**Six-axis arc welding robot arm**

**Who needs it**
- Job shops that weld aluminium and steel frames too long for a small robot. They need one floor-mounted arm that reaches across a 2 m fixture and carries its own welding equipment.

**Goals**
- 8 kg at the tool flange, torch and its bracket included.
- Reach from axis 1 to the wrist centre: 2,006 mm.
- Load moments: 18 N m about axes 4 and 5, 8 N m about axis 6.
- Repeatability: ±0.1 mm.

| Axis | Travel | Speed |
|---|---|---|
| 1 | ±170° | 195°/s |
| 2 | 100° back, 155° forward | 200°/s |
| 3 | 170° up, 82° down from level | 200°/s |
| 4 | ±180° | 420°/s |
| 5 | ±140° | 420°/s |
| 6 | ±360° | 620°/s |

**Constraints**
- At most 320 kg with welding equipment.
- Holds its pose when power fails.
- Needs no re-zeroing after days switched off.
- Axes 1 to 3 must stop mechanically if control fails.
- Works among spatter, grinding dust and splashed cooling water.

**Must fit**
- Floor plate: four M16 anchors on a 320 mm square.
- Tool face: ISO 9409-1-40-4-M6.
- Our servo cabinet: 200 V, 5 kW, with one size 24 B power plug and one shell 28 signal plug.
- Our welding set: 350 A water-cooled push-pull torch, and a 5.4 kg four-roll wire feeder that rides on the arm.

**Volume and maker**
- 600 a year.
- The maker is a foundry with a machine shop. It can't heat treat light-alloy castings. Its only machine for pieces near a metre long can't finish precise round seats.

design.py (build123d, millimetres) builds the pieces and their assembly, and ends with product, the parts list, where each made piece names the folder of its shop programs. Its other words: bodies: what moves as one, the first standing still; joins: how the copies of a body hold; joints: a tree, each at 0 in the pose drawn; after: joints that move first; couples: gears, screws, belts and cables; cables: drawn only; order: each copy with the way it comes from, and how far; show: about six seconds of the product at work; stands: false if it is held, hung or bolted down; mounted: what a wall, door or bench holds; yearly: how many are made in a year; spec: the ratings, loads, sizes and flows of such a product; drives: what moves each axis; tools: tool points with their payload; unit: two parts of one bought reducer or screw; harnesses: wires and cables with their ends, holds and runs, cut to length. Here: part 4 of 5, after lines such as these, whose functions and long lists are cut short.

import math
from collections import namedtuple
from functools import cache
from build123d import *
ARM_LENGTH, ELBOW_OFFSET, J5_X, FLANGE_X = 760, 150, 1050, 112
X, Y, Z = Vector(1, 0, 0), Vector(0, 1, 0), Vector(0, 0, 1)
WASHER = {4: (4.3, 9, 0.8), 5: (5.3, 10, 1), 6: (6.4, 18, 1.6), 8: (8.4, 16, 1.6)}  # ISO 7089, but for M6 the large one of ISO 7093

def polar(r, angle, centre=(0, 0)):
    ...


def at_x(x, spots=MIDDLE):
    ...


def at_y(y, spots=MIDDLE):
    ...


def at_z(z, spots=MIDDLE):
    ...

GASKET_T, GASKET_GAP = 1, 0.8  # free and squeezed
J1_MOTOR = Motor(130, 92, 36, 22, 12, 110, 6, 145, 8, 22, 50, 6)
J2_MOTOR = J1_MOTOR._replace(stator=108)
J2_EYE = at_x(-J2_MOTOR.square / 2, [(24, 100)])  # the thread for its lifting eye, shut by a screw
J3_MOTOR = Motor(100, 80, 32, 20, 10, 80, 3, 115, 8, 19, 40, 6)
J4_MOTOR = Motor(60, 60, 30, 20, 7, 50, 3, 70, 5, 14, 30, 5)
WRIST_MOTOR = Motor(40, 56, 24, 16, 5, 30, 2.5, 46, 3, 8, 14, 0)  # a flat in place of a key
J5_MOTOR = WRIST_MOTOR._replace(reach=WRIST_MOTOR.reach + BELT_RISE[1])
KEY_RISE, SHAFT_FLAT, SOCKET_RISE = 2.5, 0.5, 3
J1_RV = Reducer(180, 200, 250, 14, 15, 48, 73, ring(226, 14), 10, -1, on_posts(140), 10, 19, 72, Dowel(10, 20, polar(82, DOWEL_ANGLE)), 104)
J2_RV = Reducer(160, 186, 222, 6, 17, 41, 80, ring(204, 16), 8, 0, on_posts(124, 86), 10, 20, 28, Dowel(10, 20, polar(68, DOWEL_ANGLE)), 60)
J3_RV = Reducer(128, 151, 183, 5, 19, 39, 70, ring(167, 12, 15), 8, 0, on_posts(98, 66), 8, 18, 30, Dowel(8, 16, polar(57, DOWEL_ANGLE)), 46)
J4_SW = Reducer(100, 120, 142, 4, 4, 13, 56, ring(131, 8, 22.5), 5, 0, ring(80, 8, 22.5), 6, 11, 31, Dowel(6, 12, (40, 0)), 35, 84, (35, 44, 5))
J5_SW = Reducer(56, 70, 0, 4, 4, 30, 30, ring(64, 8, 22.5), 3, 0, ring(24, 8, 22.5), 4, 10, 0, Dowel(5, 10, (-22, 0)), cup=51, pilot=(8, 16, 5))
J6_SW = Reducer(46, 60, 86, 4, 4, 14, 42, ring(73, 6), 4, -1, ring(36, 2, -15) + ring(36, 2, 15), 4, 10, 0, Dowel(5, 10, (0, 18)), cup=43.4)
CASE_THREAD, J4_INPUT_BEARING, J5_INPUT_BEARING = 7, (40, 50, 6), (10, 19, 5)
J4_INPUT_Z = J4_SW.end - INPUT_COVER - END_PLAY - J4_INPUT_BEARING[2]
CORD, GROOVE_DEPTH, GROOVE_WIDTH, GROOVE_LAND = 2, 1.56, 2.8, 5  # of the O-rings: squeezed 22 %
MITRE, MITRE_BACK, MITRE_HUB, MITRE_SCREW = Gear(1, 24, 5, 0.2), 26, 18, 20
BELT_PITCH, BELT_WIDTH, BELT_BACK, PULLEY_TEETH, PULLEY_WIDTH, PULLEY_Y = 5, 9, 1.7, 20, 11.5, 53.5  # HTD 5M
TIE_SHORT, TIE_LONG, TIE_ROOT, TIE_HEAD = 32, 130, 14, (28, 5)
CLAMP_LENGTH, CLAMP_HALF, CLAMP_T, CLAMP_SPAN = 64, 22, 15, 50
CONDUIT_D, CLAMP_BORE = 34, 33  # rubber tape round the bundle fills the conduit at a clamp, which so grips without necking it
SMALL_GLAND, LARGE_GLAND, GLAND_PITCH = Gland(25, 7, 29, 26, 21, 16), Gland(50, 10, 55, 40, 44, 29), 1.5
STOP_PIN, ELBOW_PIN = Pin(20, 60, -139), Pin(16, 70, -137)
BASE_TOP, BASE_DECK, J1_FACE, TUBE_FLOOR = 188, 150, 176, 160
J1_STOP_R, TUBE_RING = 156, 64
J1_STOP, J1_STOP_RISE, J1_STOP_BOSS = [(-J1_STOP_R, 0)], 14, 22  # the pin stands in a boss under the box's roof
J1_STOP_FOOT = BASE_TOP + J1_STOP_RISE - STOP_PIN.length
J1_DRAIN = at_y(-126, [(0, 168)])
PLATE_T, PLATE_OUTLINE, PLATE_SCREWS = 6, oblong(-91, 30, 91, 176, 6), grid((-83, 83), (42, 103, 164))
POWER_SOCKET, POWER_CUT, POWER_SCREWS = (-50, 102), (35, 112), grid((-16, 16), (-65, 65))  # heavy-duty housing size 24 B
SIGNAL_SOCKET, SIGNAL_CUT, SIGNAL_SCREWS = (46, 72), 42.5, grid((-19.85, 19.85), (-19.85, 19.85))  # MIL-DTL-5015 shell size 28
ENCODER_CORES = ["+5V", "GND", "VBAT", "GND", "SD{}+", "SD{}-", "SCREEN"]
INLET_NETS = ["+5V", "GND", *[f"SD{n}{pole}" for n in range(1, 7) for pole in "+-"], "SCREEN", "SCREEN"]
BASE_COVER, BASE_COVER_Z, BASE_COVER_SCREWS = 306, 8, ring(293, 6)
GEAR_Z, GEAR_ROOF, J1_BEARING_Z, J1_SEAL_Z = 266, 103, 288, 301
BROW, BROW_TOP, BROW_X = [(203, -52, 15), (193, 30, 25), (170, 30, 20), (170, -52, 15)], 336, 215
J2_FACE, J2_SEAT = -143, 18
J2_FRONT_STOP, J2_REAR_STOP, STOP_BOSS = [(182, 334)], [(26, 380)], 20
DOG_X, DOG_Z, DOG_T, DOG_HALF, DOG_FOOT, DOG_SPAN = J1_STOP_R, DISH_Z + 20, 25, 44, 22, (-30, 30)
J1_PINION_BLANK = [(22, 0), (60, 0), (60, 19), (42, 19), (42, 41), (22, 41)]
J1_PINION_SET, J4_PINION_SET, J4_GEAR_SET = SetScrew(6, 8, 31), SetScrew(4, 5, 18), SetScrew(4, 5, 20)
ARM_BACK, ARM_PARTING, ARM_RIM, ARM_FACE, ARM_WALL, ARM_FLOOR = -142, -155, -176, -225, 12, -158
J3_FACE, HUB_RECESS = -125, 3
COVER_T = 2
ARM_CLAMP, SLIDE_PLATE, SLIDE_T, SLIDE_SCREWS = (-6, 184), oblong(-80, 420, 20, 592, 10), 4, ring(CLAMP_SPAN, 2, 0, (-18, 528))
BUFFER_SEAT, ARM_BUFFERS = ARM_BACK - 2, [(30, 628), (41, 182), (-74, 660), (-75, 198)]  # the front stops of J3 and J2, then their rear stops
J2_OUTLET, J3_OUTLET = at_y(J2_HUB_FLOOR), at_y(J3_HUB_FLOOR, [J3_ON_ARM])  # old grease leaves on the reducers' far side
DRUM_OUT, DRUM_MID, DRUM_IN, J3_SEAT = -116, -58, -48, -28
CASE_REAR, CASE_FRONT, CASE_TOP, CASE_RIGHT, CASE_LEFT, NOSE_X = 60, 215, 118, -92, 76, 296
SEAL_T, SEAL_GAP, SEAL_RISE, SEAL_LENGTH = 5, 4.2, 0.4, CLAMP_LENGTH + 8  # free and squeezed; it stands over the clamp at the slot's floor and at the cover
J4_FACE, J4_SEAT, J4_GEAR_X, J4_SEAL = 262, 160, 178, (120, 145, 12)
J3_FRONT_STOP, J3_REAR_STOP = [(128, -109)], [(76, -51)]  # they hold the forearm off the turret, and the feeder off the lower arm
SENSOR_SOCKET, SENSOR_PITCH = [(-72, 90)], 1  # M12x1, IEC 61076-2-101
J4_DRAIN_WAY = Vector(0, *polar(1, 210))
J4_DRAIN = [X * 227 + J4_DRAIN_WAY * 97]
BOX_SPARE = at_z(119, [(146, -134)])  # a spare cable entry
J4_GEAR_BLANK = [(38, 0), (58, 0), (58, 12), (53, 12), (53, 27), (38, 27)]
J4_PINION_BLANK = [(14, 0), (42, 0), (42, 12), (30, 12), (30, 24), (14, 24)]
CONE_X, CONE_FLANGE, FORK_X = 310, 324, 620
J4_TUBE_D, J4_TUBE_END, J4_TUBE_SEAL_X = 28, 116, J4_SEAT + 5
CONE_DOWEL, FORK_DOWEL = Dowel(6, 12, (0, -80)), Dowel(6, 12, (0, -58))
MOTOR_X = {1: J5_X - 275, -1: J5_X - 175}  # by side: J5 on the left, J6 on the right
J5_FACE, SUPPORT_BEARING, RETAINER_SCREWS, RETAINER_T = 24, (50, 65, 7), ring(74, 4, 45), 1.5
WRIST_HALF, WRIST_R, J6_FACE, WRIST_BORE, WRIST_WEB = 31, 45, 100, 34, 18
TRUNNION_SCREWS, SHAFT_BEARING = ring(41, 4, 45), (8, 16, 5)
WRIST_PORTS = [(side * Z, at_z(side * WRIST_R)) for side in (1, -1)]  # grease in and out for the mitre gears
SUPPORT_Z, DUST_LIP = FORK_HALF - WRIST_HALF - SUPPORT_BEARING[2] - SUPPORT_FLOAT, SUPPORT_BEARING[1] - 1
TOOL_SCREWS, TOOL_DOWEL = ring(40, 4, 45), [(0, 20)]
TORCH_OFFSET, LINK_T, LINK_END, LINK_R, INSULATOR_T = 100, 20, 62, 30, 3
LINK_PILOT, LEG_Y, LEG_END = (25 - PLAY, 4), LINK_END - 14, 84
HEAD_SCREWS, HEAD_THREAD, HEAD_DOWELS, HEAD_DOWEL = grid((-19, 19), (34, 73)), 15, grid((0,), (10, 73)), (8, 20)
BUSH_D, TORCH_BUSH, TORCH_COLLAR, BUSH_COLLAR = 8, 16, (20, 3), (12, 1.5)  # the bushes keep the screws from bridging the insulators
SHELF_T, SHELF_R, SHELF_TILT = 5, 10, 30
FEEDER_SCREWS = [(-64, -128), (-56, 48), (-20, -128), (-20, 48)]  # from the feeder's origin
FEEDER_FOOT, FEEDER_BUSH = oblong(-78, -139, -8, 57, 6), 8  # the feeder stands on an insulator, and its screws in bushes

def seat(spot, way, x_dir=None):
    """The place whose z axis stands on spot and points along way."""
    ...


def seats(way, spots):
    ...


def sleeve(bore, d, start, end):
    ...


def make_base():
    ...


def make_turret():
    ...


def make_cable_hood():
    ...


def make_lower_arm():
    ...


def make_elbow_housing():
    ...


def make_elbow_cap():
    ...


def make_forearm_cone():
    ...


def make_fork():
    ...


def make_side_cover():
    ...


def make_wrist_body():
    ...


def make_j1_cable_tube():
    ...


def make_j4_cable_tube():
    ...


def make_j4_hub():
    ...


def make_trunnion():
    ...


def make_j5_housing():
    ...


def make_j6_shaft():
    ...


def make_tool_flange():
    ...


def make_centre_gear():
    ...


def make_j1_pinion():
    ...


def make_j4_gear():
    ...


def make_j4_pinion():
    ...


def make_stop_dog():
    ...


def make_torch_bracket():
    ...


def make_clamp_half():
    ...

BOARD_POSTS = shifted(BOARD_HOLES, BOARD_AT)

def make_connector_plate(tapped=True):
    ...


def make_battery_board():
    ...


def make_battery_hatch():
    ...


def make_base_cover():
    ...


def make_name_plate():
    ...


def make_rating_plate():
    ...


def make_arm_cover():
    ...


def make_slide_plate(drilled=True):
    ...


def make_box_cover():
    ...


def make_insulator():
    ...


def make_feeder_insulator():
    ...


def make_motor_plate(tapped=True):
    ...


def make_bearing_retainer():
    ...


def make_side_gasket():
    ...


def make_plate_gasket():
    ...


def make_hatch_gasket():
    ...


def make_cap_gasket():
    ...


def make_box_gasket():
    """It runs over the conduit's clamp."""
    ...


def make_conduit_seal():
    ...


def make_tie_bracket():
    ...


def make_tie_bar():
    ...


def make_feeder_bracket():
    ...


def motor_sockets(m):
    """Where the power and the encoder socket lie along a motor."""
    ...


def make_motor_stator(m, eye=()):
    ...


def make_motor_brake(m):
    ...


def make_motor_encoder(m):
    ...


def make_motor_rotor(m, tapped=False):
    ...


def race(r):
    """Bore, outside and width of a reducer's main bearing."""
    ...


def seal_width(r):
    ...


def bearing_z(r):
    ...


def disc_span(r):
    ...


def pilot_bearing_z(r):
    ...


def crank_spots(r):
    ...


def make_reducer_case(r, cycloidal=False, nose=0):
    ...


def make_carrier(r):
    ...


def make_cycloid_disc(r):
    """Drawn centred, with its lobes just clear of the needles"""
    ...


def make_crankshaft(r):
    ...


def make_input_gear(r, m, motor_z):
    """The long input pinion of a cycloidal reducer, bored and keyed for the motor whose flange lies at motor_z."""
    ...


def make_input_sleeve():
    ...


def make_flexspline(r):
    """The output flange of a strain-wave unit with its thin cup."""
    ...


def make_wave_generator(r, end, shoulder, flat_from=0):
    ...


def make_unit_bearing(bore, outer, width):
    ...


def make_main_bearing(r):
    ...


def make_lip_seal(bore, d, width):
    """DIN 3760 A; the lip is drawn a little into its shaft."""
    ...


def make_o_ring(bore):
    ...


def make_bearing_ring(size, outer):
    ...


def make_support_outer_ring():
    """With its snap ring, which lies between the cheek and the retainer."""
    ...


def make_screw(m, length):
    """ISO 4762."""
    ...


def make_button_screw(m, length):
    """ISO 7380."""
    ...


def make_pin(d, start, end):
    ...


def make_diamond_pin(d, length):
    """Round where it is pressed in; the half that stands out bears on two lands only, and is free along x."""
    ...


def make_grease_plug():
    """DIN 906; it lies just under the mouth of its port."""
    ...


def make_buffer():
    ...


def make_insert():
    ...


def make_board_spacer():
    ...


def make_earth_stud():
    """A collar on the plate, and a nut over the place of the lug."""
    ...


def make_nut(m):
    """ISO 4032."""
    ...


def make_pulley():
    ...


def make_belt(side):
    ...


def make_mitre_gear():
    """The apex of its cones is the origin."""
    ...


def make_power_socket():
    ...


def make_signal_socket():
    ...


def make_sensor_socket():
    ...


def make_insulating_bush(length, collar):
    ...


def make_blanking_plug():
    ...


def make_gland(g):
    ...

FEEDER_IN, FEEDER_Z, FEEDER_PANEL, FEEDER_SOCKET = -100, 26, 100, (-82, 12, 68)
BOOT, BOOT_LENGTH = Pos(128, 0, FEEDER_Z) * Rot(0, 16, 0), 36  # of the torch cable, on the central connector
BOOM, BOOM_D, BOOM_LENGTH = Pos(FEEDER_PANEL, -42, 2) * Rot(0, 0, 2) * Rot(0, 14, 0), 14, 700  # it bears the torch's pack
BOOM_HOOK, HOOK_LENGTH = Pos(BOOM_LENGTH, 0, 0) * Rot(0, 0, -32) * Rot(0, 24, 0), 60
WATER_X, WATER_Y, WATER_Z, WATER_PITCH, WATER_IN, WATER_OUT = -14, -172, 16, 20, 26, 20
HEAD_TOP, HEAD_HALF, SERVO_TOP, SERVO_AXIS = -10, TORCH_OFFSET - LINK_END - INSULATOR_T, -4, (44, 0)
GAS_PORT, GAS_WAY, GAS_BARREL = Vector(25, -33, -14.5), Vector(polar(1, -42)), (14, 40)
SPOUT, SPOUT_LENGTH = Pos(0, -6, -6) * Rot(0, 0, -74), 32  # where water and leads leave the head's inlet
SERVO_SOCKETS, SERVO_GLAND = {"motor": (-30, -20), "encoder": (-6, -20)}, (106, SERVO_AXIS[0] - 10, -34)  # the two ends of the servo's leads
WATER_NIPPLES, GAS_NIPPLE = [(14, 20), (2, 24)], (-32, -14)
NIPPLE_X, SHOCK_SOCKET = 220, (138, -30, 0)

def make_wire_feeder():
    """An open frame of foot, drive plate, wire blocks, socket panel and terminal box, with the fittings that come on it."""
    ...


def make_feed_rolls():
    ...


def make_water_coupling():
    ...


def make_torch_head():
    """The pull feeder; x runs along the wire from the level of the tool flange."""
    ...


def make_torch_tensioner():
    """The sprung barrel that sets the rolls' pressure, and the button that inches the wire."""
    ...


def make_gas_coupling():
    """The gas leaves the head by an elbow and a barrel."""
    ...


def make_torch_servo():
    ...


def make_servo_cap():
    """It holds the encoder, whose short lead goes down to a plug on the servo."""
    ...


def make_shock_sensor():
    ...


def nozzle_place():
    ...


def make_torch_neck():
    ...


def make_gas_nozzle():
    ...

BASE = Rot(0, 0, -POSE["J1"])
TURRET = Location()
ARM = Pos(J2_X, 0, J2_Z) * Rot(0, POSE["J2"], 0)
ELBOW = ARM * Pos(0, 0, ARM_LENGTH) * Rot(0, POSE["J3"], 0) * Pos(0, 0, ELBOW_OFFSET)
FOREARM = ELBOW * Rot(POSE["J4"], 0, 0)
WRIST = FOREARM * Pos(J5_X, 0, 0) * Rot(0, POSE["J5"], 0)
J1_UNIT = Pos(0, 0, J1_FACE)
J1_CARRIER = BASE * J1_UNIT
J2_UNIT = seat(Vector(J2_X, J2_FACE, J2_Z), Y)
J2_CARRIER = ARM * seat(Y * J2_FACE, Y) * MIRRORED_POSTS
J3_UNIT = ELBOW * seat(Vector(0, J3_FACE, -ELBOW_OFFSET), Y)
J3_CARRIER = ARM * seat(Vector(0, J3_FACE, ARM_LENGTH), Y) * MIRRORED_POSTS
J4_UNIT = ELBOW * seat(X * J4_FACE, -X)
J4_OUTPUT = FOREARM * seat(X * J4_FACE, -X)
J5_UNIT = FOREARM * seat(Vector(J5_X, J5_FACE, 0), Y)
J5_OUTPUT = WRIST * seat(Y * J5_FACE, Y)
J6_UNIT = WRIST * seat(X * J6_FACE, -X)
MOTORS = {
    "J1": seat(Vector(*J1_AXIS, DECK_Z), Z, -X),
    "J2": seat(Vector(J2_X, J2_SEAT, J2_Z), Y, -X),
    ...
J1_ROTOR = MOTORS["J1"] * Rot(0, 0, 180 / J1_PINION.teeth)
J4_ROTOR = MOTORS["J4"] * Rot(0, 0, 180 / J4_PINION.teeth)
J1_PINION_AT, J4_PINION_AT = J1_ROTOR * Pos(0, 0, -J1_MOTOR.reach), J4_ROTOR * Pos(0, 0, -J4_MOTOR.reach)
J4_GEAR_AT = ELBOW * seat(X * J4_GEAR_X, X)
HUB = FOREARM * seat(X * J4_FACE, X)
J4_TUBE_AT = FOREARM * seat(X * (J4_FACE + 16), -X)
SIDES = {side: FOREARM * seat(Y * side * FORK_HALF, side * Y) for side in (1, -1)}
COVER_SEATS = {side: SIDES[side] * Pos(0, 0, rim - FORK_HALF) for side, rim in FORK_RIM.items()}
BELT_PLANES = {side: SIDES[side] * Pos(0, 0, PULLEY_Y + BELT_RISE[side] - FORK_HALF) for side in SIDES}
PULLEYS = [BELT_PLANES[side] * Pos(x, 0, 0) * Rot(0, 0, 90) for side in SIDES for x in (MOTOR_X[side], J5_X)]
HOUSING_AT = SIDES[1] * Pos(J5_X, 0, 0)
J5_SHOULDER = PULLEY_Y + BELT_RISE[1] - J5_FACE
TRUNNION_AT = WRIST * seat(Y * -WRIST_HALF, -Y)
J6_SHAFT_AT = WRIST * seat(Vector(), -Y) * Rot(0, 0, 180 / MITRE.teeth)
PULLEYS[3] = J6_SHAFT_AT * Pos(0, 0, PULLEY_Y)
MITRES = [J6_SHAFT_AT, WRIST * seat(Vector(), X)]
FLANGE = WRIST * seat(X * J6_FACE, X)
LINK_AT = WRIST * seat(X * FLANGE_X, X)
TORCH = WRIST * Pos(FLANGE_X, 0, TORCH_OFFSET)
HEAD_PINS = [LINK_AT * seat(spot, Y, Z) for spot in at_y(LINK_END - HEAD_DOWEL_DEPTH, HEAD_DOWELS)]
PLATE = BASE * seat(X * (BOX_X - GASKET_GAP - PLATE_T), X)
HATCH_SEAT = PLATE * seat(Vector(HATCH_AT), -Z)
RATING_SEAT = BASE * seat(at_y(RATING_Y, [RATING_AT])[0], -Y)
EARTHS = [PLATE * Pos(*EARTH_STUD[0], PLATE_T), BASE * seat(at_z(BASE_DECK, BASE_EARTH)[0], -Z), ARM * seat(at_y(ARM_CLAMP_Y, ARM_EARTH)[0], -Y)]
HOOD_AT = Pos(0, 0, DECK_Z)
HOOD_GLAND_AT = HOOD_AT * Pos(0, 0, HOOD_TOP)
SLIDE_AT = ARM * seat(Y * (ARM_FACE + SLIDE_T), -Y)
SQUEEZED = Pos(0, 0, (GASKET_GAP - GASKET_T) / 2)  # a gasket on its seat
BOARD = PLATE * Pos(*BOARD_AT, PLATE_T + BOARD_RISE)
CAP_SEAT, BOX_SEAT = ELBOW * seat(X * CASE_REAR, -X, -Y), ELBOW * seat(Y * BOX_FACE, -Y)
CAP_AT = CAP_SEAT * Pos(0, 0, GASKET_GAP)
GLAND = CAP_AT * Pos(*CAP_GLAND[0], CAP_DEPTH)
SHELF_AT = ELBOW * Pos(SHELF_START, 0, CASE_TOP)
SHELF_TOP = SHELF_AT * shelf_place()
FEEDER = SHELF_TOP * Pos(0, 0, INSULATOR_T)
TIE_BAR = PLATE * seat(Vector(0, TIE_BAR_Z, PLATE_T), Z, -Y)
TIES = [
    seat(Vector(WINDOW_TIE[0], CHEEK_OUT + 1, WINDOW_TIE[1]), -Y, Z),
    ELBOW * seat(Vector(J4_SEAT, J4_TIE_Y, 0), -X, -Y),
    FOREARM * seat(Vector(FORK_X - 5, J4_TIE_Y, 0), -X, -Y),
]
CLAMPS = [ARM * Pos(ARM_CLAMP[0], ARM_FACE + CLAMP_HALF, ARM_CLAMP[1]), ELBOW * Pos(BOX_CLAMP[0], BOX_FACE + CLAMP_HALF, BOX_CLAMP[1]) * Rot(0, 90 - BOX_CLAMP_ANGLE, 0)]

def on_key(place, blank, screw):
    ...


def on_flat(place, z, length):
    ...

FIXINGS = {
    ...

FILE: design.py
    "torch bracket": ("flange", 6, 20, LINK_AT, Z, at_z(LINK_T - 7, TOOL_SCREWS)),
    "torch": ("flange", 6, 35, LINK_AT, -Y, at_y(LEG_Y - TORCH_COLLAR[1], HEAD_SCREWS)),
}
# Where heads bear on cast aluminium and carry the arm, they get hardened washers and only the torque of class 8.8; the torch's spread the load on its bushes
WASHERED = {"cone": 8, "fork": 5, "J5 output": 4, "torch": 6}
# Dowels by the joint they clock: body, the copy they are pressed into, size, the joint's face, the way they stand out
DOWELS = {
    "J1": ("base", "J1 carrier-1", J1_RV.dowel, J1_CARRIER, -Z),
    "J2": ("arm", "J2 carrier-1", J2_RV.dowel, J2_CARRIER, -Z),
    "J3": ("arm", "J3 carrier-1", J3_RV.dowel, J3_CARRIER, -Z),
    "J4": ("forearm", "J4 hub-1", J4_SW.dowel, J4_OUTPUT, Z),
    "cone": ("forearm", "J4 hub-1", CONE_DOWEL, FOREARM * seat(X * CONE_X, X), Z),
    "fork": ("forearm", "Forearm cone-1", FORK_DOWEL, FOREARM * seat(X * FORK_X, X), Z),
    "J5": ("wrist", "J5 flexspline-1", J5_SW.dowel, J5_OUTPUT, -Z),
    "J6": ("flange", "Tool flange-1", J6_SW.dowel, J6_UNIT, Z),
}
# Flush grease plugs: body, frame, the way they look, their port's mouth
PORTS = [("base", BASE, -Y, J1_DRAIN), ("arm", ARM, -Y, J2_OUTLET), ("arm", ARM, -Y, J3_OUTLET), ("elbow", ELBOW, J4_DRAIN_WAY, J4_DRAIN), *[("wrist", WRIST, *port) for port in WRIST_PORTS]]


def dowels(d):
    return [frame * seat(Vector(dowel.spot) - way * dowel.length / 2, way, Vector(dowel.spot)) * make_diamond_pin(d, dowel.length) for _, _, dowel, frame, way in DOWELS.values() if dowel.d == d]


def dowel_piece(job):
    d, length, _ = DOWELS[job][2]
    return f"Diamond pin {d}x{length}"


def dowel_name(job):
    alike = [other for other in DOWELS if dowel_piece(other) == dowel_piece(job)]
    return f"{dowel_piece(job)}-{alike.index(job) + 1}"


def screws(m, length):
    screw = make_screw(m, length)
    return [frame * place * Pos(0, 0, WASHER[m][2] if job in WASHERED else 0) * screw
            for job, (_, *size, frame, way, spots) in FIXINGS.items() if size == [m, length] for place in seats(way, spots)]


def washers(job):
    _, m, _, frame, way, spots = FIXINGS[job]
    bore, d, thickness = WASHER[m]
    return [frame * place * sleeve(bore, d, 0, thickness) for place in seats(way, spots)]


def screw_names():
    names, used = {}, {}
    for job, (_, m, length, _, _, spots) in FIXINGS.items():
        first = used.get((m, length), 0)
        used[m, length] = first + len(spots)
        names[job] = [f"Screw M{m}x{length}-{first + k + 1}" for k in range(len(spots))]
    return names


def copies(piece, places):
    return [place * piece for place in places]


def discs(r, carrier):
    low, high = disc_span(r)
    return copies(make_cycloid_disc(r), [carrier * Pos(0, 0, z) for z in (low + 0.1, (low + high) / 2 + 0.9)])


def cranks(r, carrier):
    return copies(make_crankshaft(r), [carrier * Pos(*spot) for spot in crank_spots(r)])


def main_bearings(r, case):
    return copies(make_main_bearing(r), [case * Pos(0, 0, z) for z in (bearing_z(r), disc_span(r)[1])])


def face_seal(r, carrier):
    return carrier * Pos(0, 0, GROOVE_DEPTH / 2) * make_o_ring(r.face_seal)


def case_seal(r, case):
    return case * Pos(0, 0, r.f1 + GROOVE_LAND + GROOVE_WIDTH / 2) * make_o_ring(r.body - GROOVE_DEPTH - CORD)


def output_seal(r, case):
    return case * Pos(0, 0, r.start) * make_lip_seal(r.out, race(r)[1], seal_width(r))


if __name__ == "__main__":
    assembly = Compound(children=[
        BASE * make_base(),  # Base-1
        BASE * Pos(0, 0, TUBE_FLOOR) * make_j1_cable_tube(),  # J1 cable tube-1
        BASE * Pos(0, 0, TUBE_FLOOR - GROOVE_DEPTH / 2) * make_o_ring(TUBE_RING),  # Tube foot seal-1
        BASE * Pos(0, 0, BASE_COVER_Z - COVER_T) * make_base_cover(),  # Base cover-1
        PLATE * make_connector_plate(),  # Connector plate-1
        *copies(make_earth_stud(), EARTHS),  # Earth stud
        RATING_SEAT * make_rating_plate(),  # Rating plate-1
        PLATE * seat(Vector(POWER_SOCKET), -Z) * make_power_socket(),  # Power socket-1
        PLATE * seat(Vector(SIGNAL_SOCKET), -Z) * make_signal_socket(),  # Signal socket-1
        PLATE * Pos(0, 0, PLATE_T) * SQUEEZED * make_plate_gasket(),  # Plate gasket-1
        HATCH_SEAT * SQUEEZED * make_hatch_gasket(),  # Hatch gasket-1
        HATCH_SEAT * Pos(0, 0, GASKET_GAP) * make_battery_hatch(),  # Battery hatch-1
        *copies(make_board_spacer(), [PLATE * Pos(spot) for spot in at_z(PLATE_T, BOARD_POSTS)]),  # Board spacer
        BOARD * make_battery_board(),  # Battery board-1
        TIE_BAR * make_tie_bar(),  # Tie bar-1
        *copies(make_tie_bracket(), TIES),  # Tie bracket
        *copies(make_clamp_half(), [clamp * Rot(0, 0, turn) for turn in (0, 180) for clamp in CLAMPS]),  # Clamp half
        *copies(make_buffer(), [ARM * place for place in seats(Y, at_y(BUFFER_SEAT, ARM_BUFFERS))]),  # Stop buffer
        *copies(make_pin(STOP_PIN.d, 0, STOP_PIN.length), [*seats(Y, at_y(STOP_PIN.tip, J2_FRONT_STOP + J2_REAR_STOP)), BASE * Pos(*J1_STOP[0], J1_STOP_FOOT)]),  # Stop pin
        *copies(make_pin(ELBOW_PIN.d, 0, ELBOW_PIN.length), [ELBOW * place for place in seats(Y, at_y(ELBOW_PIN.tip, J3_FRONT_STOP + J3_REAR_STOP))]),  # Elbow stop pin
        *copies(make_grease_plug(), [frame * seat(spots[0], way) for _, frame, way, spots in PORTS]),  # Grease plug

        J1_UNIT * make_reducer_case(J1_RV, True),  # J1 reducer case-1
        J1_CARRIER * make_carrier(J1_RV),  # J1 carrier-1
        *discs(J1_RV, J1_CARRIER),  # J1 cycloid disc
        *cranks(J1_RV, J1_CARRIER),  # J1 crankshaft
        *main_bearings(J1_RV, J1_UNIT),  # J1 main bearing
        output_seal(J1_RV, J1_UNIT),  # J1 output seal-1
        face_seal(J1_RV, J1_CARRIER),  # J1 face seal-1
        case_seal(J1_RV, J1_UNIT),  # J1 case seal-1
        J1_UNIT * make_input_sleeve(),  # J1 input gear-1
        J1_UNIT * Pos(0, 0, J1_RV.end - 10) * sleeve(70.05, 90, 0, 9.9),  # J1 input bearing-1
        Pos(0, 0, GEAR_Z) * make_centre_gear(),  # Centre gear-1
        Pos(0, 0, J1_BEARING_Z) * make_bearing_ring((70, 90, 10), False),  # Centre bearing inner ring-1
        Pos(0, 0, J1_BEARING_Z) * make_bearing_ring((70, 90, 10), True),  # Centre bearing outer ring-1
        seat(Z * (J1_SEAL_Z + 8), -Z) * make_lip_seal(60, 75, 8),  # J1 tube seal-1
        TURRET * make_turret(),  # Turret-1
        HOOD_AT * make_cable_hood(),  # Cable hood-1
        HOOD_GLAND_AT * make_gland(LARGE_GLAND),  # Hood gland-1
        seat(Vector(DOG_X - DOG_T / 2, 0, DOG_Z), X) * make_stop_dog(),  # Stop dog-1
        seat(X * BROW_X, X) * make_name_plate(),  # Name plate-1
        MOTORS["J1"] * make_motor_stator(J1_MOTOR),  # J1 motor stator-1
        MOTORS["J1"] * make_motor_brake(J1_MOTOR),  # J1 motor brake-1
        MOTORS["J1"] * make_motor_encoder(J1_MOTOR),  # J1 motor encoder-1
        J1_ROTOR * make_motor_rotor(J1_MOTOR),  # J1 motor rotor-1
        J1_PINION_AT * make_j1_pinion(),  # J1 pinion-1
        on_key(J1_PINION_AT, J1_PINION_BLANK, J1_PINION_SET) * make_pin(6, -8, 0),  # Set screw M6x8-1

        J2_UNIT * make_reducer_case(J2_RV, True),  # J2 reducer case-1
        J2_CARRIER * make_carrier(J2_RV),  # J2 carrier-1
        *discs(J2_RV, J2_CARRIER),  # J2 cycloid disc
        *cranks(J2_RV, J2_CARRIER),  # J2 crankshaft
        *main_bearings(J2_RV, J2_UNIT),  # J2 main bearing
        output_seal(J2_RV, J2_UNIT),  # J2 output seal-1
        face_seal(J2_RV, J2_CARRIER),  # J2 face seal-1
        case_seal(J2_RV, J2_UNIT),  # J2 case seal-1
        MOTORS["J2"] * Pos(0, 0, J2_FACE - J2_SEAT) * make_input_gear(J2_RV, J2_MOTOR, J2_SEAT - J2_FACE),  # J2 input gear-1
        MOTORS["J2"] * seat(Z * -10, -Z) * make_lip_seal(40, 55, 8),  # J2 input seal-1
        MOTORS["J2"] * make_motor_stator(J2_MOTOR, J2_EYE),  # J2 motor stator-1
        MOTORS["J2"] * seat(J2_EYE[0], -X) * make_button_screw(6, 8),  # Button screw M6x8-1
        MOTORS["J2"] * make_motor_brake(J2_MOTOR),  # J2 motor brake-1
        MOTORS["J2"] * make_motor_encoder(J2_MOTOR),  # J2 motor encoder-1
        MOTORS["J2"] * make_motor_rotor(J2_MOTOR, tapped=True),  # J2 motor rotor-1
        ARM * make_lower_arm(),  # Lower arm-1
        ARM * seat(Y * ARM_FACE, -Y) * make_arm_cover(),  # Arm cover-1
        SLIDE_AT * make_slide_plate(),  # Slide plate-1
        *copies(make_insert(), [SLIDE_AT * Pos(spot) for spot in at_z(SLIDE_T, SLIDE_SCREWS)]),  # Insert M5

        J3_UNIT * make_reducer_case(J3_RV, True),  # J3 reducer case-1
        J3_CARRIER * make_carrier(J3_RV),  # J3 carrier-1
        *discs(J3_RV, J3_CARRIER),  # J3 cycloid disc
        *cranks(J3_RV, J3_CARRIER),  # J3 crankshaft
        *main_bearings(J3_RV, J3_UNIT),  # J3 main bearing
        output_seal(J3_RV, J3_UNIT),  # J3 output seal-1
        face_seal(J3_RV, J3_CARRIER),  # J3 face seal-1
        case_seal(J3_RV, J3_UNIT),  # J3 case seal-1
        MOTORS["J3"] * Pos(0, 0, J3_FACE - J3_SEAT) * make_input_gear(J3_RV, J3_MOTOR, J3_SEAT - J3_FACE),  # J3 input gear-1
        MOTORS["J3"] * seat(Z * -7, -Z) * make_lip_seal(36, 47, 7),  # J3 input seal-1
        MOTORS["J3"] * make_motor_stator(J3_MOTOR),  # J3 motor stator-1
        MOTORS["J3"] * make_motor_brake(J3_MOTOR),  # J3 motor brake-1
        MOTORS["J3"] * make_motor_encoder(J3_MOTOR),  # J3 motor encoder-1
        MOTORS["J3"] * make_motor_rotor(J3_MOTOR, tapped=True),  # J3 motor rotor-1
        ELBOW * make_elbow_housing(),  # Elbow housing-1
        BOX_SEAT * SQUEEZED * make_box_gasket(),  # Cable box gasket-1
        CLAMPS[-1] * Pos(0, 0, -(CLAMP_T + SEAL_GAP + SEAL_T) / 2) * make_conduit_seal(),  # Conduit seal-1
        BOX_SEAT * Pos(0, 0, GASKET_GAP) * make_box_cover(),  # Cable box cover-1
        CAP_SEAT * SQUEEZED * make_cap_gasket(),  # Cap gasket-1
        CAP_AT * make_elbow_cap(),  # Elbow cap-1
        GLAND * make_gland(SMALL_GLAND),  # Cable gland-1
        ELBOW * Pos(BOX_SPARE[0]) * make_blanking_plug(),  # Blanking plug-1
        ELBOW * seat(at_x(CASE_FRONT - 4, SENSOR_SOCKET)[0], X) * make_sensor_socket(),  # Sensor socket-1

        J4_UNIT * make_reducer_case(J4_SW),  # J4 circular spline-1
        J4_OUTPUT * make_flexspline(J4_SW),  # J4 flexspline-1
        J4_UNIT * make_wave_generator(J4_SW, J4_FACE - J4_GEAR_X, J4_SW.end + 1),  # J4 wave generator-1
        J4_UNIT * Pos(0, 0, J4_INPUT_Z) * make_unit_bearing(*J4_INPUT_BEARING),  # J4 input bearing-1
        J4_OUTPUT * Pos(0, 0, pilot_bearing_z(J4_SW)) * make_unit_bearing(*J4_SW.pilot),  # J4 pilot bearing-1
        J4_UNIT * Pos(0, 0, bearing_z(J4_SW)) * make_main_bearing(J4_SW),  # J4 crossed roller bearing-1
        output_seal(J4_SW, J4_UNIT),  # J4 output seal-1
        face_seal(J4_SW, J4_OUTPUT),  # J4 face seal-1
        HUB * Pos(0, 0, 12 - GROOVE_DEPTH / 2) * make_o_ring(J4_TUBE_D),  # J4 tube foot seal-1
        J4_GEAR_AT * make_j4_gear(),  # J4 gear-1
        J4_PINION_AT * make_j4_pinion(),  # J4 pinion-1
        MOTORS["J4"] * make_motor_stator(J4_MOTOR),  # J4 motor stator-1
        MOTORS["J4"] * make_motor_brake(J4_MOTOR),  # J4 motor brake-1
        MOTORS["J4"] * make_motor_encoder(J4_MOTOR),  # J4 motor encoder-1
        J4_ROTOR * make_motor_rotor(J4_MOTOR),  # J4 motor rotor-1
        *copies(make_pin(4, -5, 0), [on_key(J4_GEAR_AT, J4_GEAR_BLANK, J4_GEAR_SET), on_key(J4_PINION_AT, J4_PINION_BLANK, J4_PINION_SET), *[on_flat(place, MITRE_SCREW, 5) for place in MITRES]]),  # Set screw M4x5
        ELBOW * seat(X * NOSE_X, -X) * make_lip_seal(*J4_SEAL),  # J4 hub seal-1
        ELBOW * seat(X * J4_TUBE_SEAL_X, X) * make_lip_seal(28, 38, 7),  # J4 tube seal-1
        HUB * make_j4_hub(),  # J4 hub-1
        J4_TUBE_AT * make_j4_cable_tube(),  # J4 cable tube-1

        FOREARM * make_forearm_cone(),  # Forearm cone-1
        FOREARM * make_fork(),  # Forearm fork-1
        *copies(make_side_gasket(), [place * SQUEEZED for place in COVER_SEATS.values()]),  # Side gasket
        *copies(make_side_cover(), [place * Pos(0, 0, GASKET_GAP) for place in COVER_SEATS.values()]),  # Side cover
        *copies(make_motor_plate(), [SIDES[side] * Pos(MOTOR_X[side], 0, 0) for side in SIDES]),  # Motor plate
        MOTORS["J5"] * make_motor_stator(J5_MOTOR),  # J5 motor stator-1
        MOTORS["J5"] * make_motor_brake(J5_MOTOR),  # J5 motor brake-1
        MOTORS["J5"] * make_motor_encoder(J5_MOTOR),  # J5 motor encoder-1
        MOTORS["J5"] * Rot(0, 0, 90) * make_motor_rotor(J5_MOTOR),  # J5 motor rotor-1
        MOTORS["J6"] * make_motor_stator(WRIST_MOTOR),  # J6 motor stator-1
        MOTORS["J6"] * make_motor_brake(WRIST_MOTOR),  # J6 motor brake-1
        MOTORS["J6"] * make_motor_encoder(WRIST_MOTOR),  # J6 motor encoder-1
        MOTORS["J6"] * Rot(0, 0, 90) * make_motor_rotor(WRIST_MOTOR),  # J6 motor rotor-1
        *copies(make_pulley(), PULLEYS),  # Pulley
        *copies(make_pin(4, -8, 0), [on_flat(place, PULLEY_WIDTH / 2, 8) for place in PULLEYS]),  # Set screw M4x8
        BELT_PLANES[1] * Pos(0, 0, (PULLEY_WIDTH - BELT_WIDTH) / 2) * make_belt(1),  # J5 belt-1
        BELT_PLANES[-1] * Pos(0, 0, (PULLEY_WIDTH - BELT_WIDTH) / 2) * make_belt(-1),  # J6 belt-1

        J5_UNIT * make_reducer_case(J5_SW),  # J5 circular spline-1
        J5_OUTPUT * make_flexspline(J5_SW),  # J5 flexspline-1
        J5_UNIT * Rot(0, 0, 90) * make_wave_generator(J5_SW, J5_SHOULDER + 11, J5_SHOULDER, J5_SHOULDER + 2),  # J5 wave generator-1
        J5_OUTPUT * Pos(0, 0, pilot_bearing_z(J5_SW)) * make_unit_bearing(*J5_SW.pilot),  # J5 pilot bearing-1
        HOUSING_AT * make_j5_housing(),  # J5 housing-1
        J5_UNIT * Pos(0, 0, J5_SW.end) * make_bearing_ring(J5_INPUT_BEARING, False),  # J5 input bearing inner ring-1
        J5_UNIT * Pos(0, 0, J5_SW.end) * make_bearing_ring(J5_INPUT_BEARING, True),  # J5 input bearing outer ring-1
        J5_UNIT * Pos(0, 0, bearing_z(J5_SW)) * make_main_bearing(J5_SW),  # J5 crossed roller bearing-1
        output_seal(J5_SW, J5_UNIT),  # J5 output seal-1
        WRIST * make_wrist_body(),  # Wrist body-1
        TRUNNION_AT * make_trunnion(),  # Trunnion-1
        TRUNNION_AT * Pos(0, 0, SUPPORT_Z) * make_bearing_ring(SUPPORT_BEARING, False),  # Support bearing inner ring-1
        TRUNNION_AT * Pos(0, 0, SUPPORT_Z) * make_support_outer_ring(),  # Support bearing outer ring-1
        SIDES[-1] * Pos(J5_X, 0, 0) * make_bearing_retainer(),  # Bearing retainer-1
        *copies(make_button_screw(3, 8), [SIDES[-1] * Pos(J5_X + x, y, RETAINER_T) for x, y in RETAINER_SCREWS]),  # Button screw M3x8
        J6_SHAFT_AT * make_j6_shaft(),  # J6 shaft-1
        *copies(make_bearing_ring(SHAFT_BEARING, False), [TRUNNION_AT * Pos(0, 0, z) for z in (-5, 14)]),  # Shaft bearing inner ring
        *copies(make_bearing_ring(SHAFT_BEARING, True), [TRUNNION_AT * Pos(0, 0, z) for z in (-5, 14)]),  # Shaft bearing outer ring
        *copies(make_mitre_gear(), MITRES),  # Mitre gear
        J6_UNIT * make_reducer_case(J6_SW, nose=J6_FACE - MITRE_BACK - 1),  # J6 circular spline-1
        J6_UNIT * make_flexspline(J6_SW),  # J6 flexspline-1
        J6_UNIT * make_wave_generator(J6_SW, J6_FACE - 11, J6_FACE - MITRE_BACK, J6_FACE - 24),  # J6 wave generator-1
        J6_UNIT * Pos(0, 0, bearing_z(J6_SW)) * make_main_bearing(J6_SW),  # J6 crossed roller bearing-1
        output_seal(J6_SW, J6_UNIT),  # J6 output seal-1
        FLANGE * make_tool_flange(),  # Tool flange-1
        LINK_AT * Pos(*TOOL_DOWEL[0], -5) * make_pin(6, 0, 12),  # Flange dowel-1

        LINK_AT * make_torch_bracket(),  # Torch bracket-1
        LINK_AT * seat(Y * (LINK_END + INSULATOR_T), -Y) * make_insulator(),  # Insulator-1
        TORCH * make_torch_head(),  # Torch head-1
        *copies(make_insulating_bush(TORCH_BUSH, TORCH_COLLAR), [LINK_AT * place for place in seats(-Y, at_y(LEG_Y, HEAD_SCREWS))]),  # Insulating bush
        HEAD_PINS[0] * make_pin(HEAD_DOWEL[0], 0, HEAD_DOWEL[1]),  # Ceramic dowel-1

        HEAD_PINS[1] * make_diamond_pin(*HEAD_DOWEL),  # Ceramic diamond pin-1
        TORCH * make_torch_servo(),  # Torch servo-1
        TORCH * make_servo_cap(),  # Torch servo cap-1
        TORCH * make_torch_tensioner(),  # Torch tensioner-1
        TORCH * make_gas_coupling(),  # Torch gas coupling-1
        TORCH * make_shock_sensor(),  # Shock sensor-1
        TORCH * make_torch_neck(),  # Torch neck-1
        TORCH * nozzle_place() * make_gas_nozzle(),  # Gas nozzle-1
        SHELF_AT * make_feeder_bracket(),  # Feeder bracket-1
        SHELF_TOP * make_feeder_insulator(),  # Feeder insulator-1
        FEEDER * make_wire_feeder(),  # Wire feeder-1
        FEEDER * make_feed_rolls(),  # Feed rolls-1
        FEEDER * make_water_coupling(),  # Water coupling-1
        *copies(make_insulating_bush(FEEDER_BUSH, BUSH_COLLAR), [FEEDER * Pos(spot) for spot in at_z(6, FEEDER_SCREWS)]),  # Feeder bush
        *copies(make_nut(6), [SHELF_TOP * place for place in seats(-Z, at_z(-SHELF_T, FEEDER_SCREWS))]),  # Nut M6

        *dowels(5),  # Diamond pin 5x10
        *dowels(6),  # Diamond pin 6x12
        *dowels(8),  # Diamond pin 8x16
        *dowels(10),  # Diamond pin 10x20
        *washers("J5 output"),  # Washer M4
        *washers("fork"),  # Washer M5
        *washers("torch"),  # Washer M6
        *washers("cone"),  # Washer M8
        *screws(3, 6),  # Screw M3x6
        *screws(3, 8),  # Screw M3x8
        *screws(3, 10),  # Screw M3x10
        *screws(3, 16),  # Screw M3x16
        *screws(3, 25),  # Screw M3x25
        *screws(4, 8),  # Screw M4x8
        *screws(4, 10),  # Screw M4x10
        *screws(4, 12),  # Screw M4x12
        *screws(4, 16),  # Screw M4x16
        *screws(5, 6),  # Screw M5x6
        *screws(5, 10),  # Screw M5x10
        *screws(5, 12),  # Screw M5x12
        *screws(5, 16),  # Screw M5x16
        *screws(5, 20),  # Screw M5x20
        *screws(5, 25),  # Screw M5x25
        *screws(5, 55),  # Screw M5x55
        *screws(6, 10),  # Screw M6x10
        *screws(6, 16),  # Screw M6x16
        *screws(6, 20),  # Screw M6x20
        *screws(6, 25),  # Screw M6x25
        *screws(6, 30),  # Screw M6x30
        *screws(6, 35),  # Screw M6x35
        *screws(8, 10),  # Screw M8x10
        *screws(8, 20),  # Screw M8x20
        *screws(8, 25),  # Screw M8x25
        *screws(8, 40),  # Screw M8x40
        *screws(8, 45),  # Screw M8x45
        *screws(10, 40),  # Screw M10x40
        *screws(12, 40),  # Screw M12x40
    ])


def point(frame, *spot):
    return [round(v, 3) for v in (frame * Pos(*spot)).position]


def heading(frame, way):
    return [round(v, 6) for v in (frame * Pos(way)).position - frame.position]


# ================================================================ wiring
# The cabinet is left out. It gives through the two base sockets:
#   six three-phase servo outputs of 200 V: J1 9 A, J2 15 A, J3 7 A, J4 2.2 A, J5 and J6 1.5 A; at the peak 27, 39, 21, 6.6 and 3 A;
#     at full speed the motors' back EMF is 173, 186 and 167 V on J1 to J3;
#     each drive trips on overload and on a short, and the stop buttons cut them all
#   six fused brake outputs of 24 V, 0.3 to 0.9 A; the brakes close without current
#   5 V, 0.5 A and six data pairs for the encoders, by way of the battery board, which adds 3.6 V for their turn counters
#   one 24 V input loop for the torch's shock sensor
#   42 V for the feeder's motor and the torch's servo, their two encoders, and 24 V for the gas valve
# Power socket: pins 1 to 12 (40 A) for J1 to J3, 13 to 32 (16 A) for J4 to J6 and the feeder, 33 to 44 (10 A) for the brakes.
# Its two PE terminals, 45 and 46, earth the base and the connector plate, and pin 32 the lower arm; turret, elbow and fork have their motors' earths.
# Each screen's drain wire has a pin in every plug; the board bonds them through its spacers to the earthed plate, and passes them to the cabinet.
# The feeder passes the servo's motor and encoder lines on to the torch, each in a screened lead of its own, with current, gas and water from its rear inlets.
# The welding source is left out too; its lines come down to the feeder from an overhead boom, which bears their weight.
Feed = namedtuple("Feed", "size amps brake_amps power_plug encoder_plug")
FEEDS = {
    "J1": Feed("1.5 mm2", 9, 0.9, "M23 6", "M12 8"), "J2": Feed("4 mm2", 15, 0.9, "M40 6", "M12 8"), "J3": Feed("1.5 mm2", 7, 0.8, "M23 6", "M12 8"),
    "J4": Feed("0.75 mm2", 2.2, 0.4, "Micro-Fit 2x3", "JST GH 7"), "J5": Feed("0.75 mm2", 1.5, 0.3, "Micro-Fit 2x3", "JST GH 7"), "J6": Feed("0.75 mm2", 1.5, 0.3, "Micro-Fit 2x3", "JST GH 7"),
}
MOTOR_PINS = {"M23 6": (1, 2, 6, 3, 4, 5)}  # of U, V, W, earth and the brake: in the M23 power insert, 5 + PE, the third contact is the earth
FEEDER_NETS = {"FEED+": 3, "FEED-": 3, "PULL U": 1.5, "PULL V": 1.5, "PULL W": 1.5, "GAS+": 0.3, "GAS-": 0.3}
FEEDER_ENCODER = ["+5V", "GND", "SD{}+", "SD{}-", "SCREEN"]
WRIST_PINS, WRIST_SIGNAL_PINS = {"J5": 0, "J6": 6}, {"J5": 0, "J6": len(ENCODER_CORES)}
FEEDER_PINS, BRAKE_PINS, POWER_PINS = 24, 32, 46  # in the power socket
BONDS = {"plate earth": (46, 4, Vector(-2, 1, 0)), "base earth": (45, 4, -X), "arm earth": (32, 2.5, Y)}  # by stud: pin, mm2, the way the lug points
INLINE = {"wrist power": ("Micro-Fit 2x6", (138, -100, 34)), "wrist signal": ("Nano-Fit 2x7", (119, -100, 36)), "sensor": ("Micro-Fit 2x1", (110, -58, 88))}  # in the elbow


def end(on, by, frame, at, out, **more):
    ways = {key: heading(frame, value) if isinstance(value, Vector) else value for key, value in more.items()}
    return {"on": on, "by": by, "at": point(frame, *at), "out": heading(frame, out), **ways}


def hold(frame, at, along, **by):
    return {"at": point(frame, *at), "along": heading(frame, along), **by}


def way(frame, *spots):
    return [point(frame, *spot) for spot in spots]


def on_boom(along, side, d, leg=Location()):
    """A tie round the hose boom and a bundle of diameter d, which lies at the angle `side` from its left."""
    return hold(FEEDER * BOOM * leg, (along, *polar((BOOM_D + d) / 2, side)), X, tie="Wire feeder-1")


def sleeved(*via):
    return {"via": list(via), "cover": "braid"}


def motor_ends(j, m, exits=(None, None), **more):
    mouth = m.square / 2 + (SOCKET_RISE if m.key else 1)
    plugs = zip(("power", "encoder"), ("stator", "encoder"), FEEDS[j][3:], motor_sockets(m), exits)
    return {f"{j} {use}": end(f"{j} motor {part}-1", plug, MOTORS[j], (mouth, 0, z), X, **({"exit": leaves, "row": X.cross(leaves)} if leaves else {"row": Y}), **more) for use, part, plug, z, leaves in plugs}


def inline_end(name, other, out, **more):
    plug, at = INLINE[name]
    return {"by": plug, "body": "elbow", "at": point(ELBOW, *at), "out": heading(ELBOW, out), "row": heading(ELBOW, Z), "mates": f"{other}.{name}", **more}


def wrist_plugs(other, out):
    return {name: inline_end(name, other, out) for name in ("wrist power", "wrist signal")}


def motor_wires(j, start, pins, stop, last=0):
    feed = FEEDS[j]
    phases = [(f"{j} {net}", f"{feed.size} flex 600 V {colour}", feed.amps) for net, colour in zip("UVW", ("red", "white", "black"))]
    brake = [(f"{j} BRAKE{pole}", f"0.5 mm2 flex 600 V {colour}", feed.brake_amps) for pole, colour in zip("+-", ("orange", "blue"))]
    cores = [*phases, ("PE", f"{feed.size} flex 600 V green-yellow", 0), *brake]
    return [[net, f"{start}.{pin + 1}", f"{stop}.{last + k}", size, amps] for pin, k, (net, size, amps) in zip(pins, MOTOR_PINS.get(feed.power_plug, range(1, 7)), cores)]


def socket_pins(axis):
    return [*range(4 * axis, 4 * axis + 4), BRAKE_PINS + 2 * axis, BRAKE_PINS + 2 * axis + 1]


def straight_through(nets):
    colours = ("brown", "blue", "white", "pink", "black", "yellow", "red", "violet", "orange", "grey")
    return [[net, str(k), str(k), colours[k - 1], amps] for k, (net, amps) in enumerate(nets.items(), 1)]


def encoder_cable(j, start, first, stop, last=0, nets=ENCODER_CORES):
    colours = ["red", "black", "orange", "brown", "blue", "white"][:len(nets) - 1] + ["grey"]
    cores = [[net.format(j[1]), str(first + k), str(last + k), colour, 0 if net == "SCREEN" else 0.08] for k, (net, colour) in enumerate(zip(nets, colours), 1)]
    return {"kind": f"{len(nets) // 2}x2x0.14 screened robot cable with drain wire", "d": 5, "from": start, "to": stop, "cores": cores}


WRIST_HARNESS = {
    "name": "Wrist", "after": "@fork",
    "ends": {**wrist_plugs("Arm", Y), **motor_ends("J5", J5_MOTOR, after="J5 belt-1"), **motor_ends("J6", WRIST_MOTOR, after="J6 belt-1")},
    "holds": {"behind J4": hold(TIES[1], (7.5, 0, 20), Z, tie="Tie bracket-2"), "fork": hold(TIES[2], (7.5, 0, 20), Z, tie="Tie bracket-3", after="Tool flange-1")},
    "runs": [
        sleeved("wrist power", 210, *way(ELBOW, (132, -62, 14), (95, -52, -14), (76, -22, -12), (100, 0, 0)), "behind J4"),
        ["wrist signal", 195, *way(ELBOW, (112, -62, 28), (78, -50, 8), (72, -18, 0), (100, 0, 0)), "behind J4"],
        sleeved("behind J4", 485, *way(ELBOW, (200, 0, 0), (280, 0, 0)), "fork"),
        sleeved("fork", 160, "J5 power"),
        ["fork", 165, *way(FOREARM, (700, -18, 0)), "J5 encoder"],
        sleeved("fork", 270, *way(FOREARM, (710, -4, 16), (755, -8, 27), (795, -12, 27)), "J6 power"),
        ["fork", 275, *way(FOREARM, (710, 8, -16), (755, 16, -25), (795, 22, -25)), "J6 encoder"],
    ],
    "wires": [wire for j, first in WRIST_PINS.items() for wire in motor_wires(j, "wrist power", range(first, first + 6), f"{j} power")],
    "cables": [encoder_cable(j, "wrist signal", first, f"{j} encoder") for j, first in WRIST_SIGNAL_PINS.items()],
}
ARM_HARNESS = {
    "name": "Arm", "after": "@connector plate",
    "ends": {
        "power": end("Connector plate-1", f"heavy-duty {POWER_PINS}", PLATE, (*POWER_SOCKET, 12), Z, row=Y, drawn="Power socket-1", amps=40),
        "signal": end("Connector plate-1", "M40 37", PLATE, (*SIGNAL_SOCKET, 12), Z, drawn="Signal socket-1", amps=13),
        **{name: end(f"Earth stud-{k + 1}", "ring M5", EARTHS[k], (0, 0, 4), BONDS[name][2], row=Z) for k, name in enumerate(BONDS)},
        **{f"board {n}": {"board": "Battery board-1", "ref": f"J{n}", "keyed": "numbered sleeves"} for n in range(1, 8)},
        **motor_ends("J1", J1_MOTOR, exits=(Y, Y), fitted_in_place=True, keyed="numbered sleeves"), **motor_ends("J2", J2_MOTOR, fitted_in_place=True, keyed="numbered sleeves"),
        **motor_ends("J3", J3_MOTOR, exits=(Y, Y), fitted_in_place=True, after="@cap"), **motor_ends("J4", J4_MOTOR),
        **wrist_plugs("Wrist", -Y),
        "sensor": inline_end("sensor", "Sensor socket", -X),
        "feeder": end("Wire feeder-1", "M23 19", FEEDER, FEEDER_SOCKET, -X, fitted_in_place=True, after="Wire feeder-1"),
    },
    "holds": {
        "base": hold(TIE_BAR, (15.5, 0, TIE_LONG - 12), Z, tie="Tie bar-1"),
        "over J1": hold(HOOD_GLAND_AT, (0, 0, LARGE_GLAND.high - 9), Z, by="Hood gland-1"),
        "window": hold(TIES[0], (CONDUIT_D / 2, 0, 20), Z, tie="Tie bracket-1"),
        **{name: hold(CLAMPS[k], (0, 0, 0), Z, by=f"Clamp half-{k + 1}") for k, name in enumerate(("arm foot", "cable box"))},
        "elbow": hold(ELBOW, (150, -125, 68), Vector(-1, 2, 0)),
        "gland": hold(GLAND, (0, 0, SMALL_GLAND.high - 9), Z, by="Cable gland-1", after="@cap"),
        "behind cap": hold(GLAND, (0, 0, 45), Z),
    },
    "runs": [
        ["power", 145, "base"],
        ["power", 100, *way(PLATE, (-46, 88, 42), (-26, 66, 24)), "plate earth"],
        ["power", 125, *way(BASE, (-150, -50, 116)), "base earth"],
        ["signal", 130, "base"],
        {"via": ["signal", 140, *way(BASE, (-150, 64, 112)), "board 7"], "cover": "twisted"},
        *[[f"board {n}", length, "base"] for n, length in enumerate((150, 140, 145, 135, 130, 130), 1)],
        # the cores lie greased in a slack braid where they take the twist of J1
        sleeved("base", 590, *way(BASE, (-15, -42, 66), (62, -30, 56), (58, 38, 66), (8, 12, 115), (0, 0, 190)), "over J1"),
        {"via": ["over J1", 270, *way(TURRET, (-35, 5, 490), (-85, 20, 450), (-108, 40, 398)), "J1 power"], "cover": "sleeve"},
        ["over J1", 240, *way(TURRET, (-30, 0, 505), (-85, 30, 480)), "J1 encoder"],
        {"via": ["over J1", 230, *way(TURRET, (-8, 8, 505), (-32, 60, 535)), "J2 power"], "cover": "sleeve"},
        ["over J1", 340, *way(TURRET, (0, 15, 530), (0, 90, 570), (20, 160, 540)), "J2 encoder"],
        {"via": ["over J1", 360, *way(TURRET, (15, 0, 490), (70, -2, 490), (86, -6, 410), (85, -45, 356)), "window"], "cover": "sleeve"},
        {"via": ["window", 455, *way(TURRET, (65, -185, 368), (65, -212, 440), (110, -210, 505), (180, -205, 585)), "arm foot",
                 774, *way(ARM, (-10, -203, 400), (-30, -203, 661), (-20, -203, 729), (30, -200, 784)), "cable box"], "cover": f"sleeve {CONDUIT_D - 1}"},
        ["arm foot", 162, *way(ARM, (-22, -200, 262), (-52, -194, 278)), "arm earth"],
        ["cable box", 150, *way(ELBOW, (178, -182, 28), (178, -160, 64)), "elbow"],
        ["cable box", 130, *way(ELBOW, (166, -172, 18), (150, -140, 32)), "wrist power"],
        ["cable box", 150, *way(ELBOW, (160, -186, 30), (130, -165, 44)), "wrist signal"],
        ["elbow", 100, *way(ELBOW, (122, -80, 58)), "J4 power"],
        ["elbow", 145, *way(ELBOW, (122, -80, 70), (85, -64, 60)), "J4 encoder"],
        ["elbow", 135, *way(ELBOW, (126, -82, 76), (95, -74, 84), (84, -64, 88)), "sensor"],
        sleeved("elbow", 336, *way(ELBOW, (138, -70, 74), (132, -20, 92), (108, 42, 82), (80, 46, 28), (45, 24, 8)), "gland"),
        {"via": ["gland", 28, "behind cap"], "cover": "sleeve"},
        {"via": ["behind cap", 200, *way(ELBOW, (-90, 28, -30)), "J3 power"], "cover": "sleeve"},
        ["behind cap", 210, *way(ELBOW, (-70, 60, -30)), "J3 encoder"],
        {"via": ["behind cap", 270, *way(ELBOW, (-80, 20, 25), (-115, 16, 85), (-95, 12, 140)), "feeder"], "cover": "sleeve"},
    ],
    "wires": [
        *[["PE", f"power.{pin}", f"{name}.1", f"{size} mm2 flex 600 V green-yellow"] for name, (pin, size, _) in BONDS.items()],
        *[wire for k, j in enumerate(FEEDS) for wire in motor_wires(j, "power", socket_pins(k), *(("wrist power", WRIST_PINS[j]) if j in WRIST_PINS else (f"{j} power",)))],
        *[[net, f"signal.{k}", f"board 7.{k}", f"AWG24 flex {'red' if k == 1 else 'black' if k == 2 else ('white', 'blue')[k % 2]}", 0.5 if k < 3 else 0.03] for k, net in enumerate(INLET_NETS, 1)],
        *[[f"SHOCK{k}", f"signal.{len(INLET_NETS) + k}", f"sensor.{k}", "0.5 mm2 flex violet", 0.02] for k in (1, 2)],
        *[[net, f"power.{FEEDER_PINS + k}", f"feeder.{k}", "0.75 mm2 flex 600 V grey", amps] for k, (net, amps) in enumerate(FEEDER_NETS.items(), 1)],
    ],
    "cables": [encoder_cable(j, f"board {j[1]}", 0, *(("wrist signal", WRIST_SIGNAL_PINS[j]) if j in WRIST_PINS else (f"{j} encoder",))) for j in FEEDS]
    + [encoder_cable(f"W{7 + k}", "signal", len(INLET_NETS) + 2 + 5 * k, "feeder", len(FEEDER_NETS) + 5 * k, FEEDER_ENCODER) for k in (0, 1)],
}
SERVO_PLUGS = {"motor": "M12 power 4", "encoder": "M12 5"}  # T-coded for 63 V and 12 A; A-coded
SHOCK_PINS = {"elbow": (1, 2), "shock sensor": (1, 3)}  # the three-pole M8 of IEC 61076-2-104 has contacts 1, 3 and 4
PULL_NETS = {net: amps for net, amps in FEEDER_NETS.items() if net.startswith("PULL")}
WATER_NECK = [sum(pair) / 2 for pair in zip(*WATER_NIPPLES)]


def torch_lines(sensor, motor, encoder, water):
    """The lines that pass through the head's inlet; each argument is a pair of ends."""
    first = len(PULL_NETS) + 1, len(PULL_NETS) + 1 + len(FEEDER_ENCODER)
    pins = SHOCK_PINS | {"head": (first[1] + 1, first[1] + 2)}
    shock = [[f"SHOCK{k + 1}", *[str(pins[name][k]) for name in sensor], colour, 0.02] for k, colour in enumerate(("brown", "blue"))]
    return [
        *[{"kind": "red PU hose 8x5", "d": 8, "from": water[0], "to": water[1]}] * 2,
        {"kind": "2x0.34 robot sensor cable", "d": 4.5, "from": sensor[0], "to": sensor[1], "cores": shock},
        {"kind": "3x0.34 screened robot cable with drain wire", "d": 5.3, "from": motor[0], "to": motor[1], "cores": straight_through(PULL_NETS | {"SCREEN": 0})},
        encoder_cable("W8", encoder[0], first[0] * (encoder[0] == "head"), encoder[1], first[0], FEEDER_ENCODER),
    ]


# From the boom's tip the pack swings out in a free loop, 400 mm longer than the straight way to the head, so that it can wrap once round the wrist.
# It bears the twist because no line is thick: the 350 A flow through a thin copper rope in a hose of cooling water.
# The leads' spare length hangs from the boom in slack loops.
TORCH_PACK = {
    "name": "Torch",
    "ends": {
        "outlet": end("Wire feeder-1", "fitting", FEEDER * BOOT, (BOOT_LENGTH, 0, 0), X),
        "coupling": end("Water coupling-1", "fitting", FEEDER, (WATER_OUT, WATER_Y, WATER_Z), X, row=Y, pitch=WATER_PITCH),
        "elbow": end("Sensor socket-1", "M12 4", ELBOW, (CASE_FRONT + 10, *SENSOR_SOCKET[0]), X),
        **{use: end("Wire feeder-1", SERVO_PLUGS[use], FEEDER, (FEEDER_PANEL + SOCKET_RISE, *spot), X) for use, spot in SERVO_SOCKETS.items()},
        "head": end("Torch head-1", "mould", TORCH, (HEAD_TOP, 0, 0), -X),
    },
    "holds": {
        "cable tie": on_boom(300, 50, 23), "water root": on_boom(200, 180, 16), "water tie": on_boom(440, 215, 16), "sensor root": on_boom(150, 250, 5), "sensor tie": on_boom(490, 265, 5),
        "motor tie": on_boom(520, 300, 5), "encoder tie": on_boom(380, 330, 5), "boom tip": on_boom(HOOK_LENGTH - 10, 130, 25, BOOM_HOOK),
    },
    "runs": [
        {"via": ["outlet", 248, "cable tie", 456, "boom tip"], "cover": "sleeve 22"},
        {"via": ["coupling", 320, "water root", 242, "water tie", 318, "boom tip"], "cover": "ties"},
        ["elbow", 210, "sensor root", 342, "sensor tie", 440, *way(TURRET, (1210, -50, 1270), (1240, -60, 1210), (1310, -60, 1240)), "boom tip"],
        ["motor", 472, "motor tie", 320, *way(TURRET, (1280, -50, 1260)), "boom tip"],
        ["encoder", 335, "encoder tie", 400, *way(TURRET, (1220, -30, 1300)), "boom tip"],
        {"via": ["boom tip", 960, *way(TURRET, (1560, -140, 1190), (1620, -220, 1060), (1550, -190, 950), (1430, -60, 900)), "head"], "cover": "ties"},
    ],
    "cables": [
        *torch_lines(*[(start, "head") for start in ("elbow", "motor", "encoder", "coupling")]),
        *[{"kind": kind, "d": d, "from": "outlet", "to": "head"} for kind, d in (("black water-cooled power hose", 9), ("black gas hose with wire liner", 9))],
    ],
}
HEAD_LINES = {
    "name": "Torch head",
    "ends": {
        "head": end("Torch head-1", "mould", TORCH * SPOUT, (SPOUT_LENGTH, 0, 0), X),
        "neck": end("Torch neck-1", "fitting", TORCH, (NIPPLE_X, *WATER_NECK), -X, row=Vector(0, 3, -1).normalized(), pitch=round(math.dist(*WATER_NIPPLES), 1)),
        "shock sensor": end("Shock sensor-1", "M8 3", TORCH, SHOCK_SOCKET, -Y, exit=-X),
        "servo": end("Torch servo-1", "mould", TORCH, SERVO_GLAND, -Y),
    },
    "holds": {"beside head": hold(TORCH, (56, -85, -4), Vector(5, -1, 0).normalized())},
    "runs": [
        {"via": ["head", 75, "beside head"], "cover": "ties"},
        ["beside head", 90, "shock sensor"],
        ["beside head", 205, *way(TORCH, (130, -60, 8)), "neck"],
        ["beside head", 140, "servo"],
    ],
    "cables": torch_lines(*[("head", stop) for stop in ("shock sensor", "servo", "servo", "neck")]),
}
GAS_LINK = {
    "name": "Torch gas",
    "ends": {"head": end("Torch gas coupling-1", "fitting", TORCH, GAS_PORT + GAS_WAY * GAS_BARREL[1], GAS_WAY), "neck": end("Torch neck-1", "fitting", TORCH, (NIPPLE_X, *GAS_NIPPLE), -X)},
    "runs": [["head", 180, "neck"]],
    "cables": [{"kind": "blue PU hose 6x4", "d": 6, "from": "head", "to": "neck"}],
}
SENSOR_TAIL = {
    "name": "Sensor socket", "after": "Sensor socket-1",
    "ends": {"socket": end("Sensor socket-1", "lead", ELBOW, (CASE_FRONT - 13, *SENSOR_SOCKET[0]), -X, row=Z, pitch=2.5), "sensor": inline_end("sensor", "Arm", X, fitted_in_place=True)},
    "runs": [["socket", 88, *way(ELBOW, (155, *SENSOR_SOCKET[0])), "sensor"]],
    "wires": [[f"SHOCK{k}", f"socket.{k}", f"sensor.{k}", "0.5 mm2 flex violet", 0.02] for k in (1, 2)],
}
SUPPLY_Y, SUPPLY_HOSES = -66, {"gas": 190, "flow": 240, "return": 250}
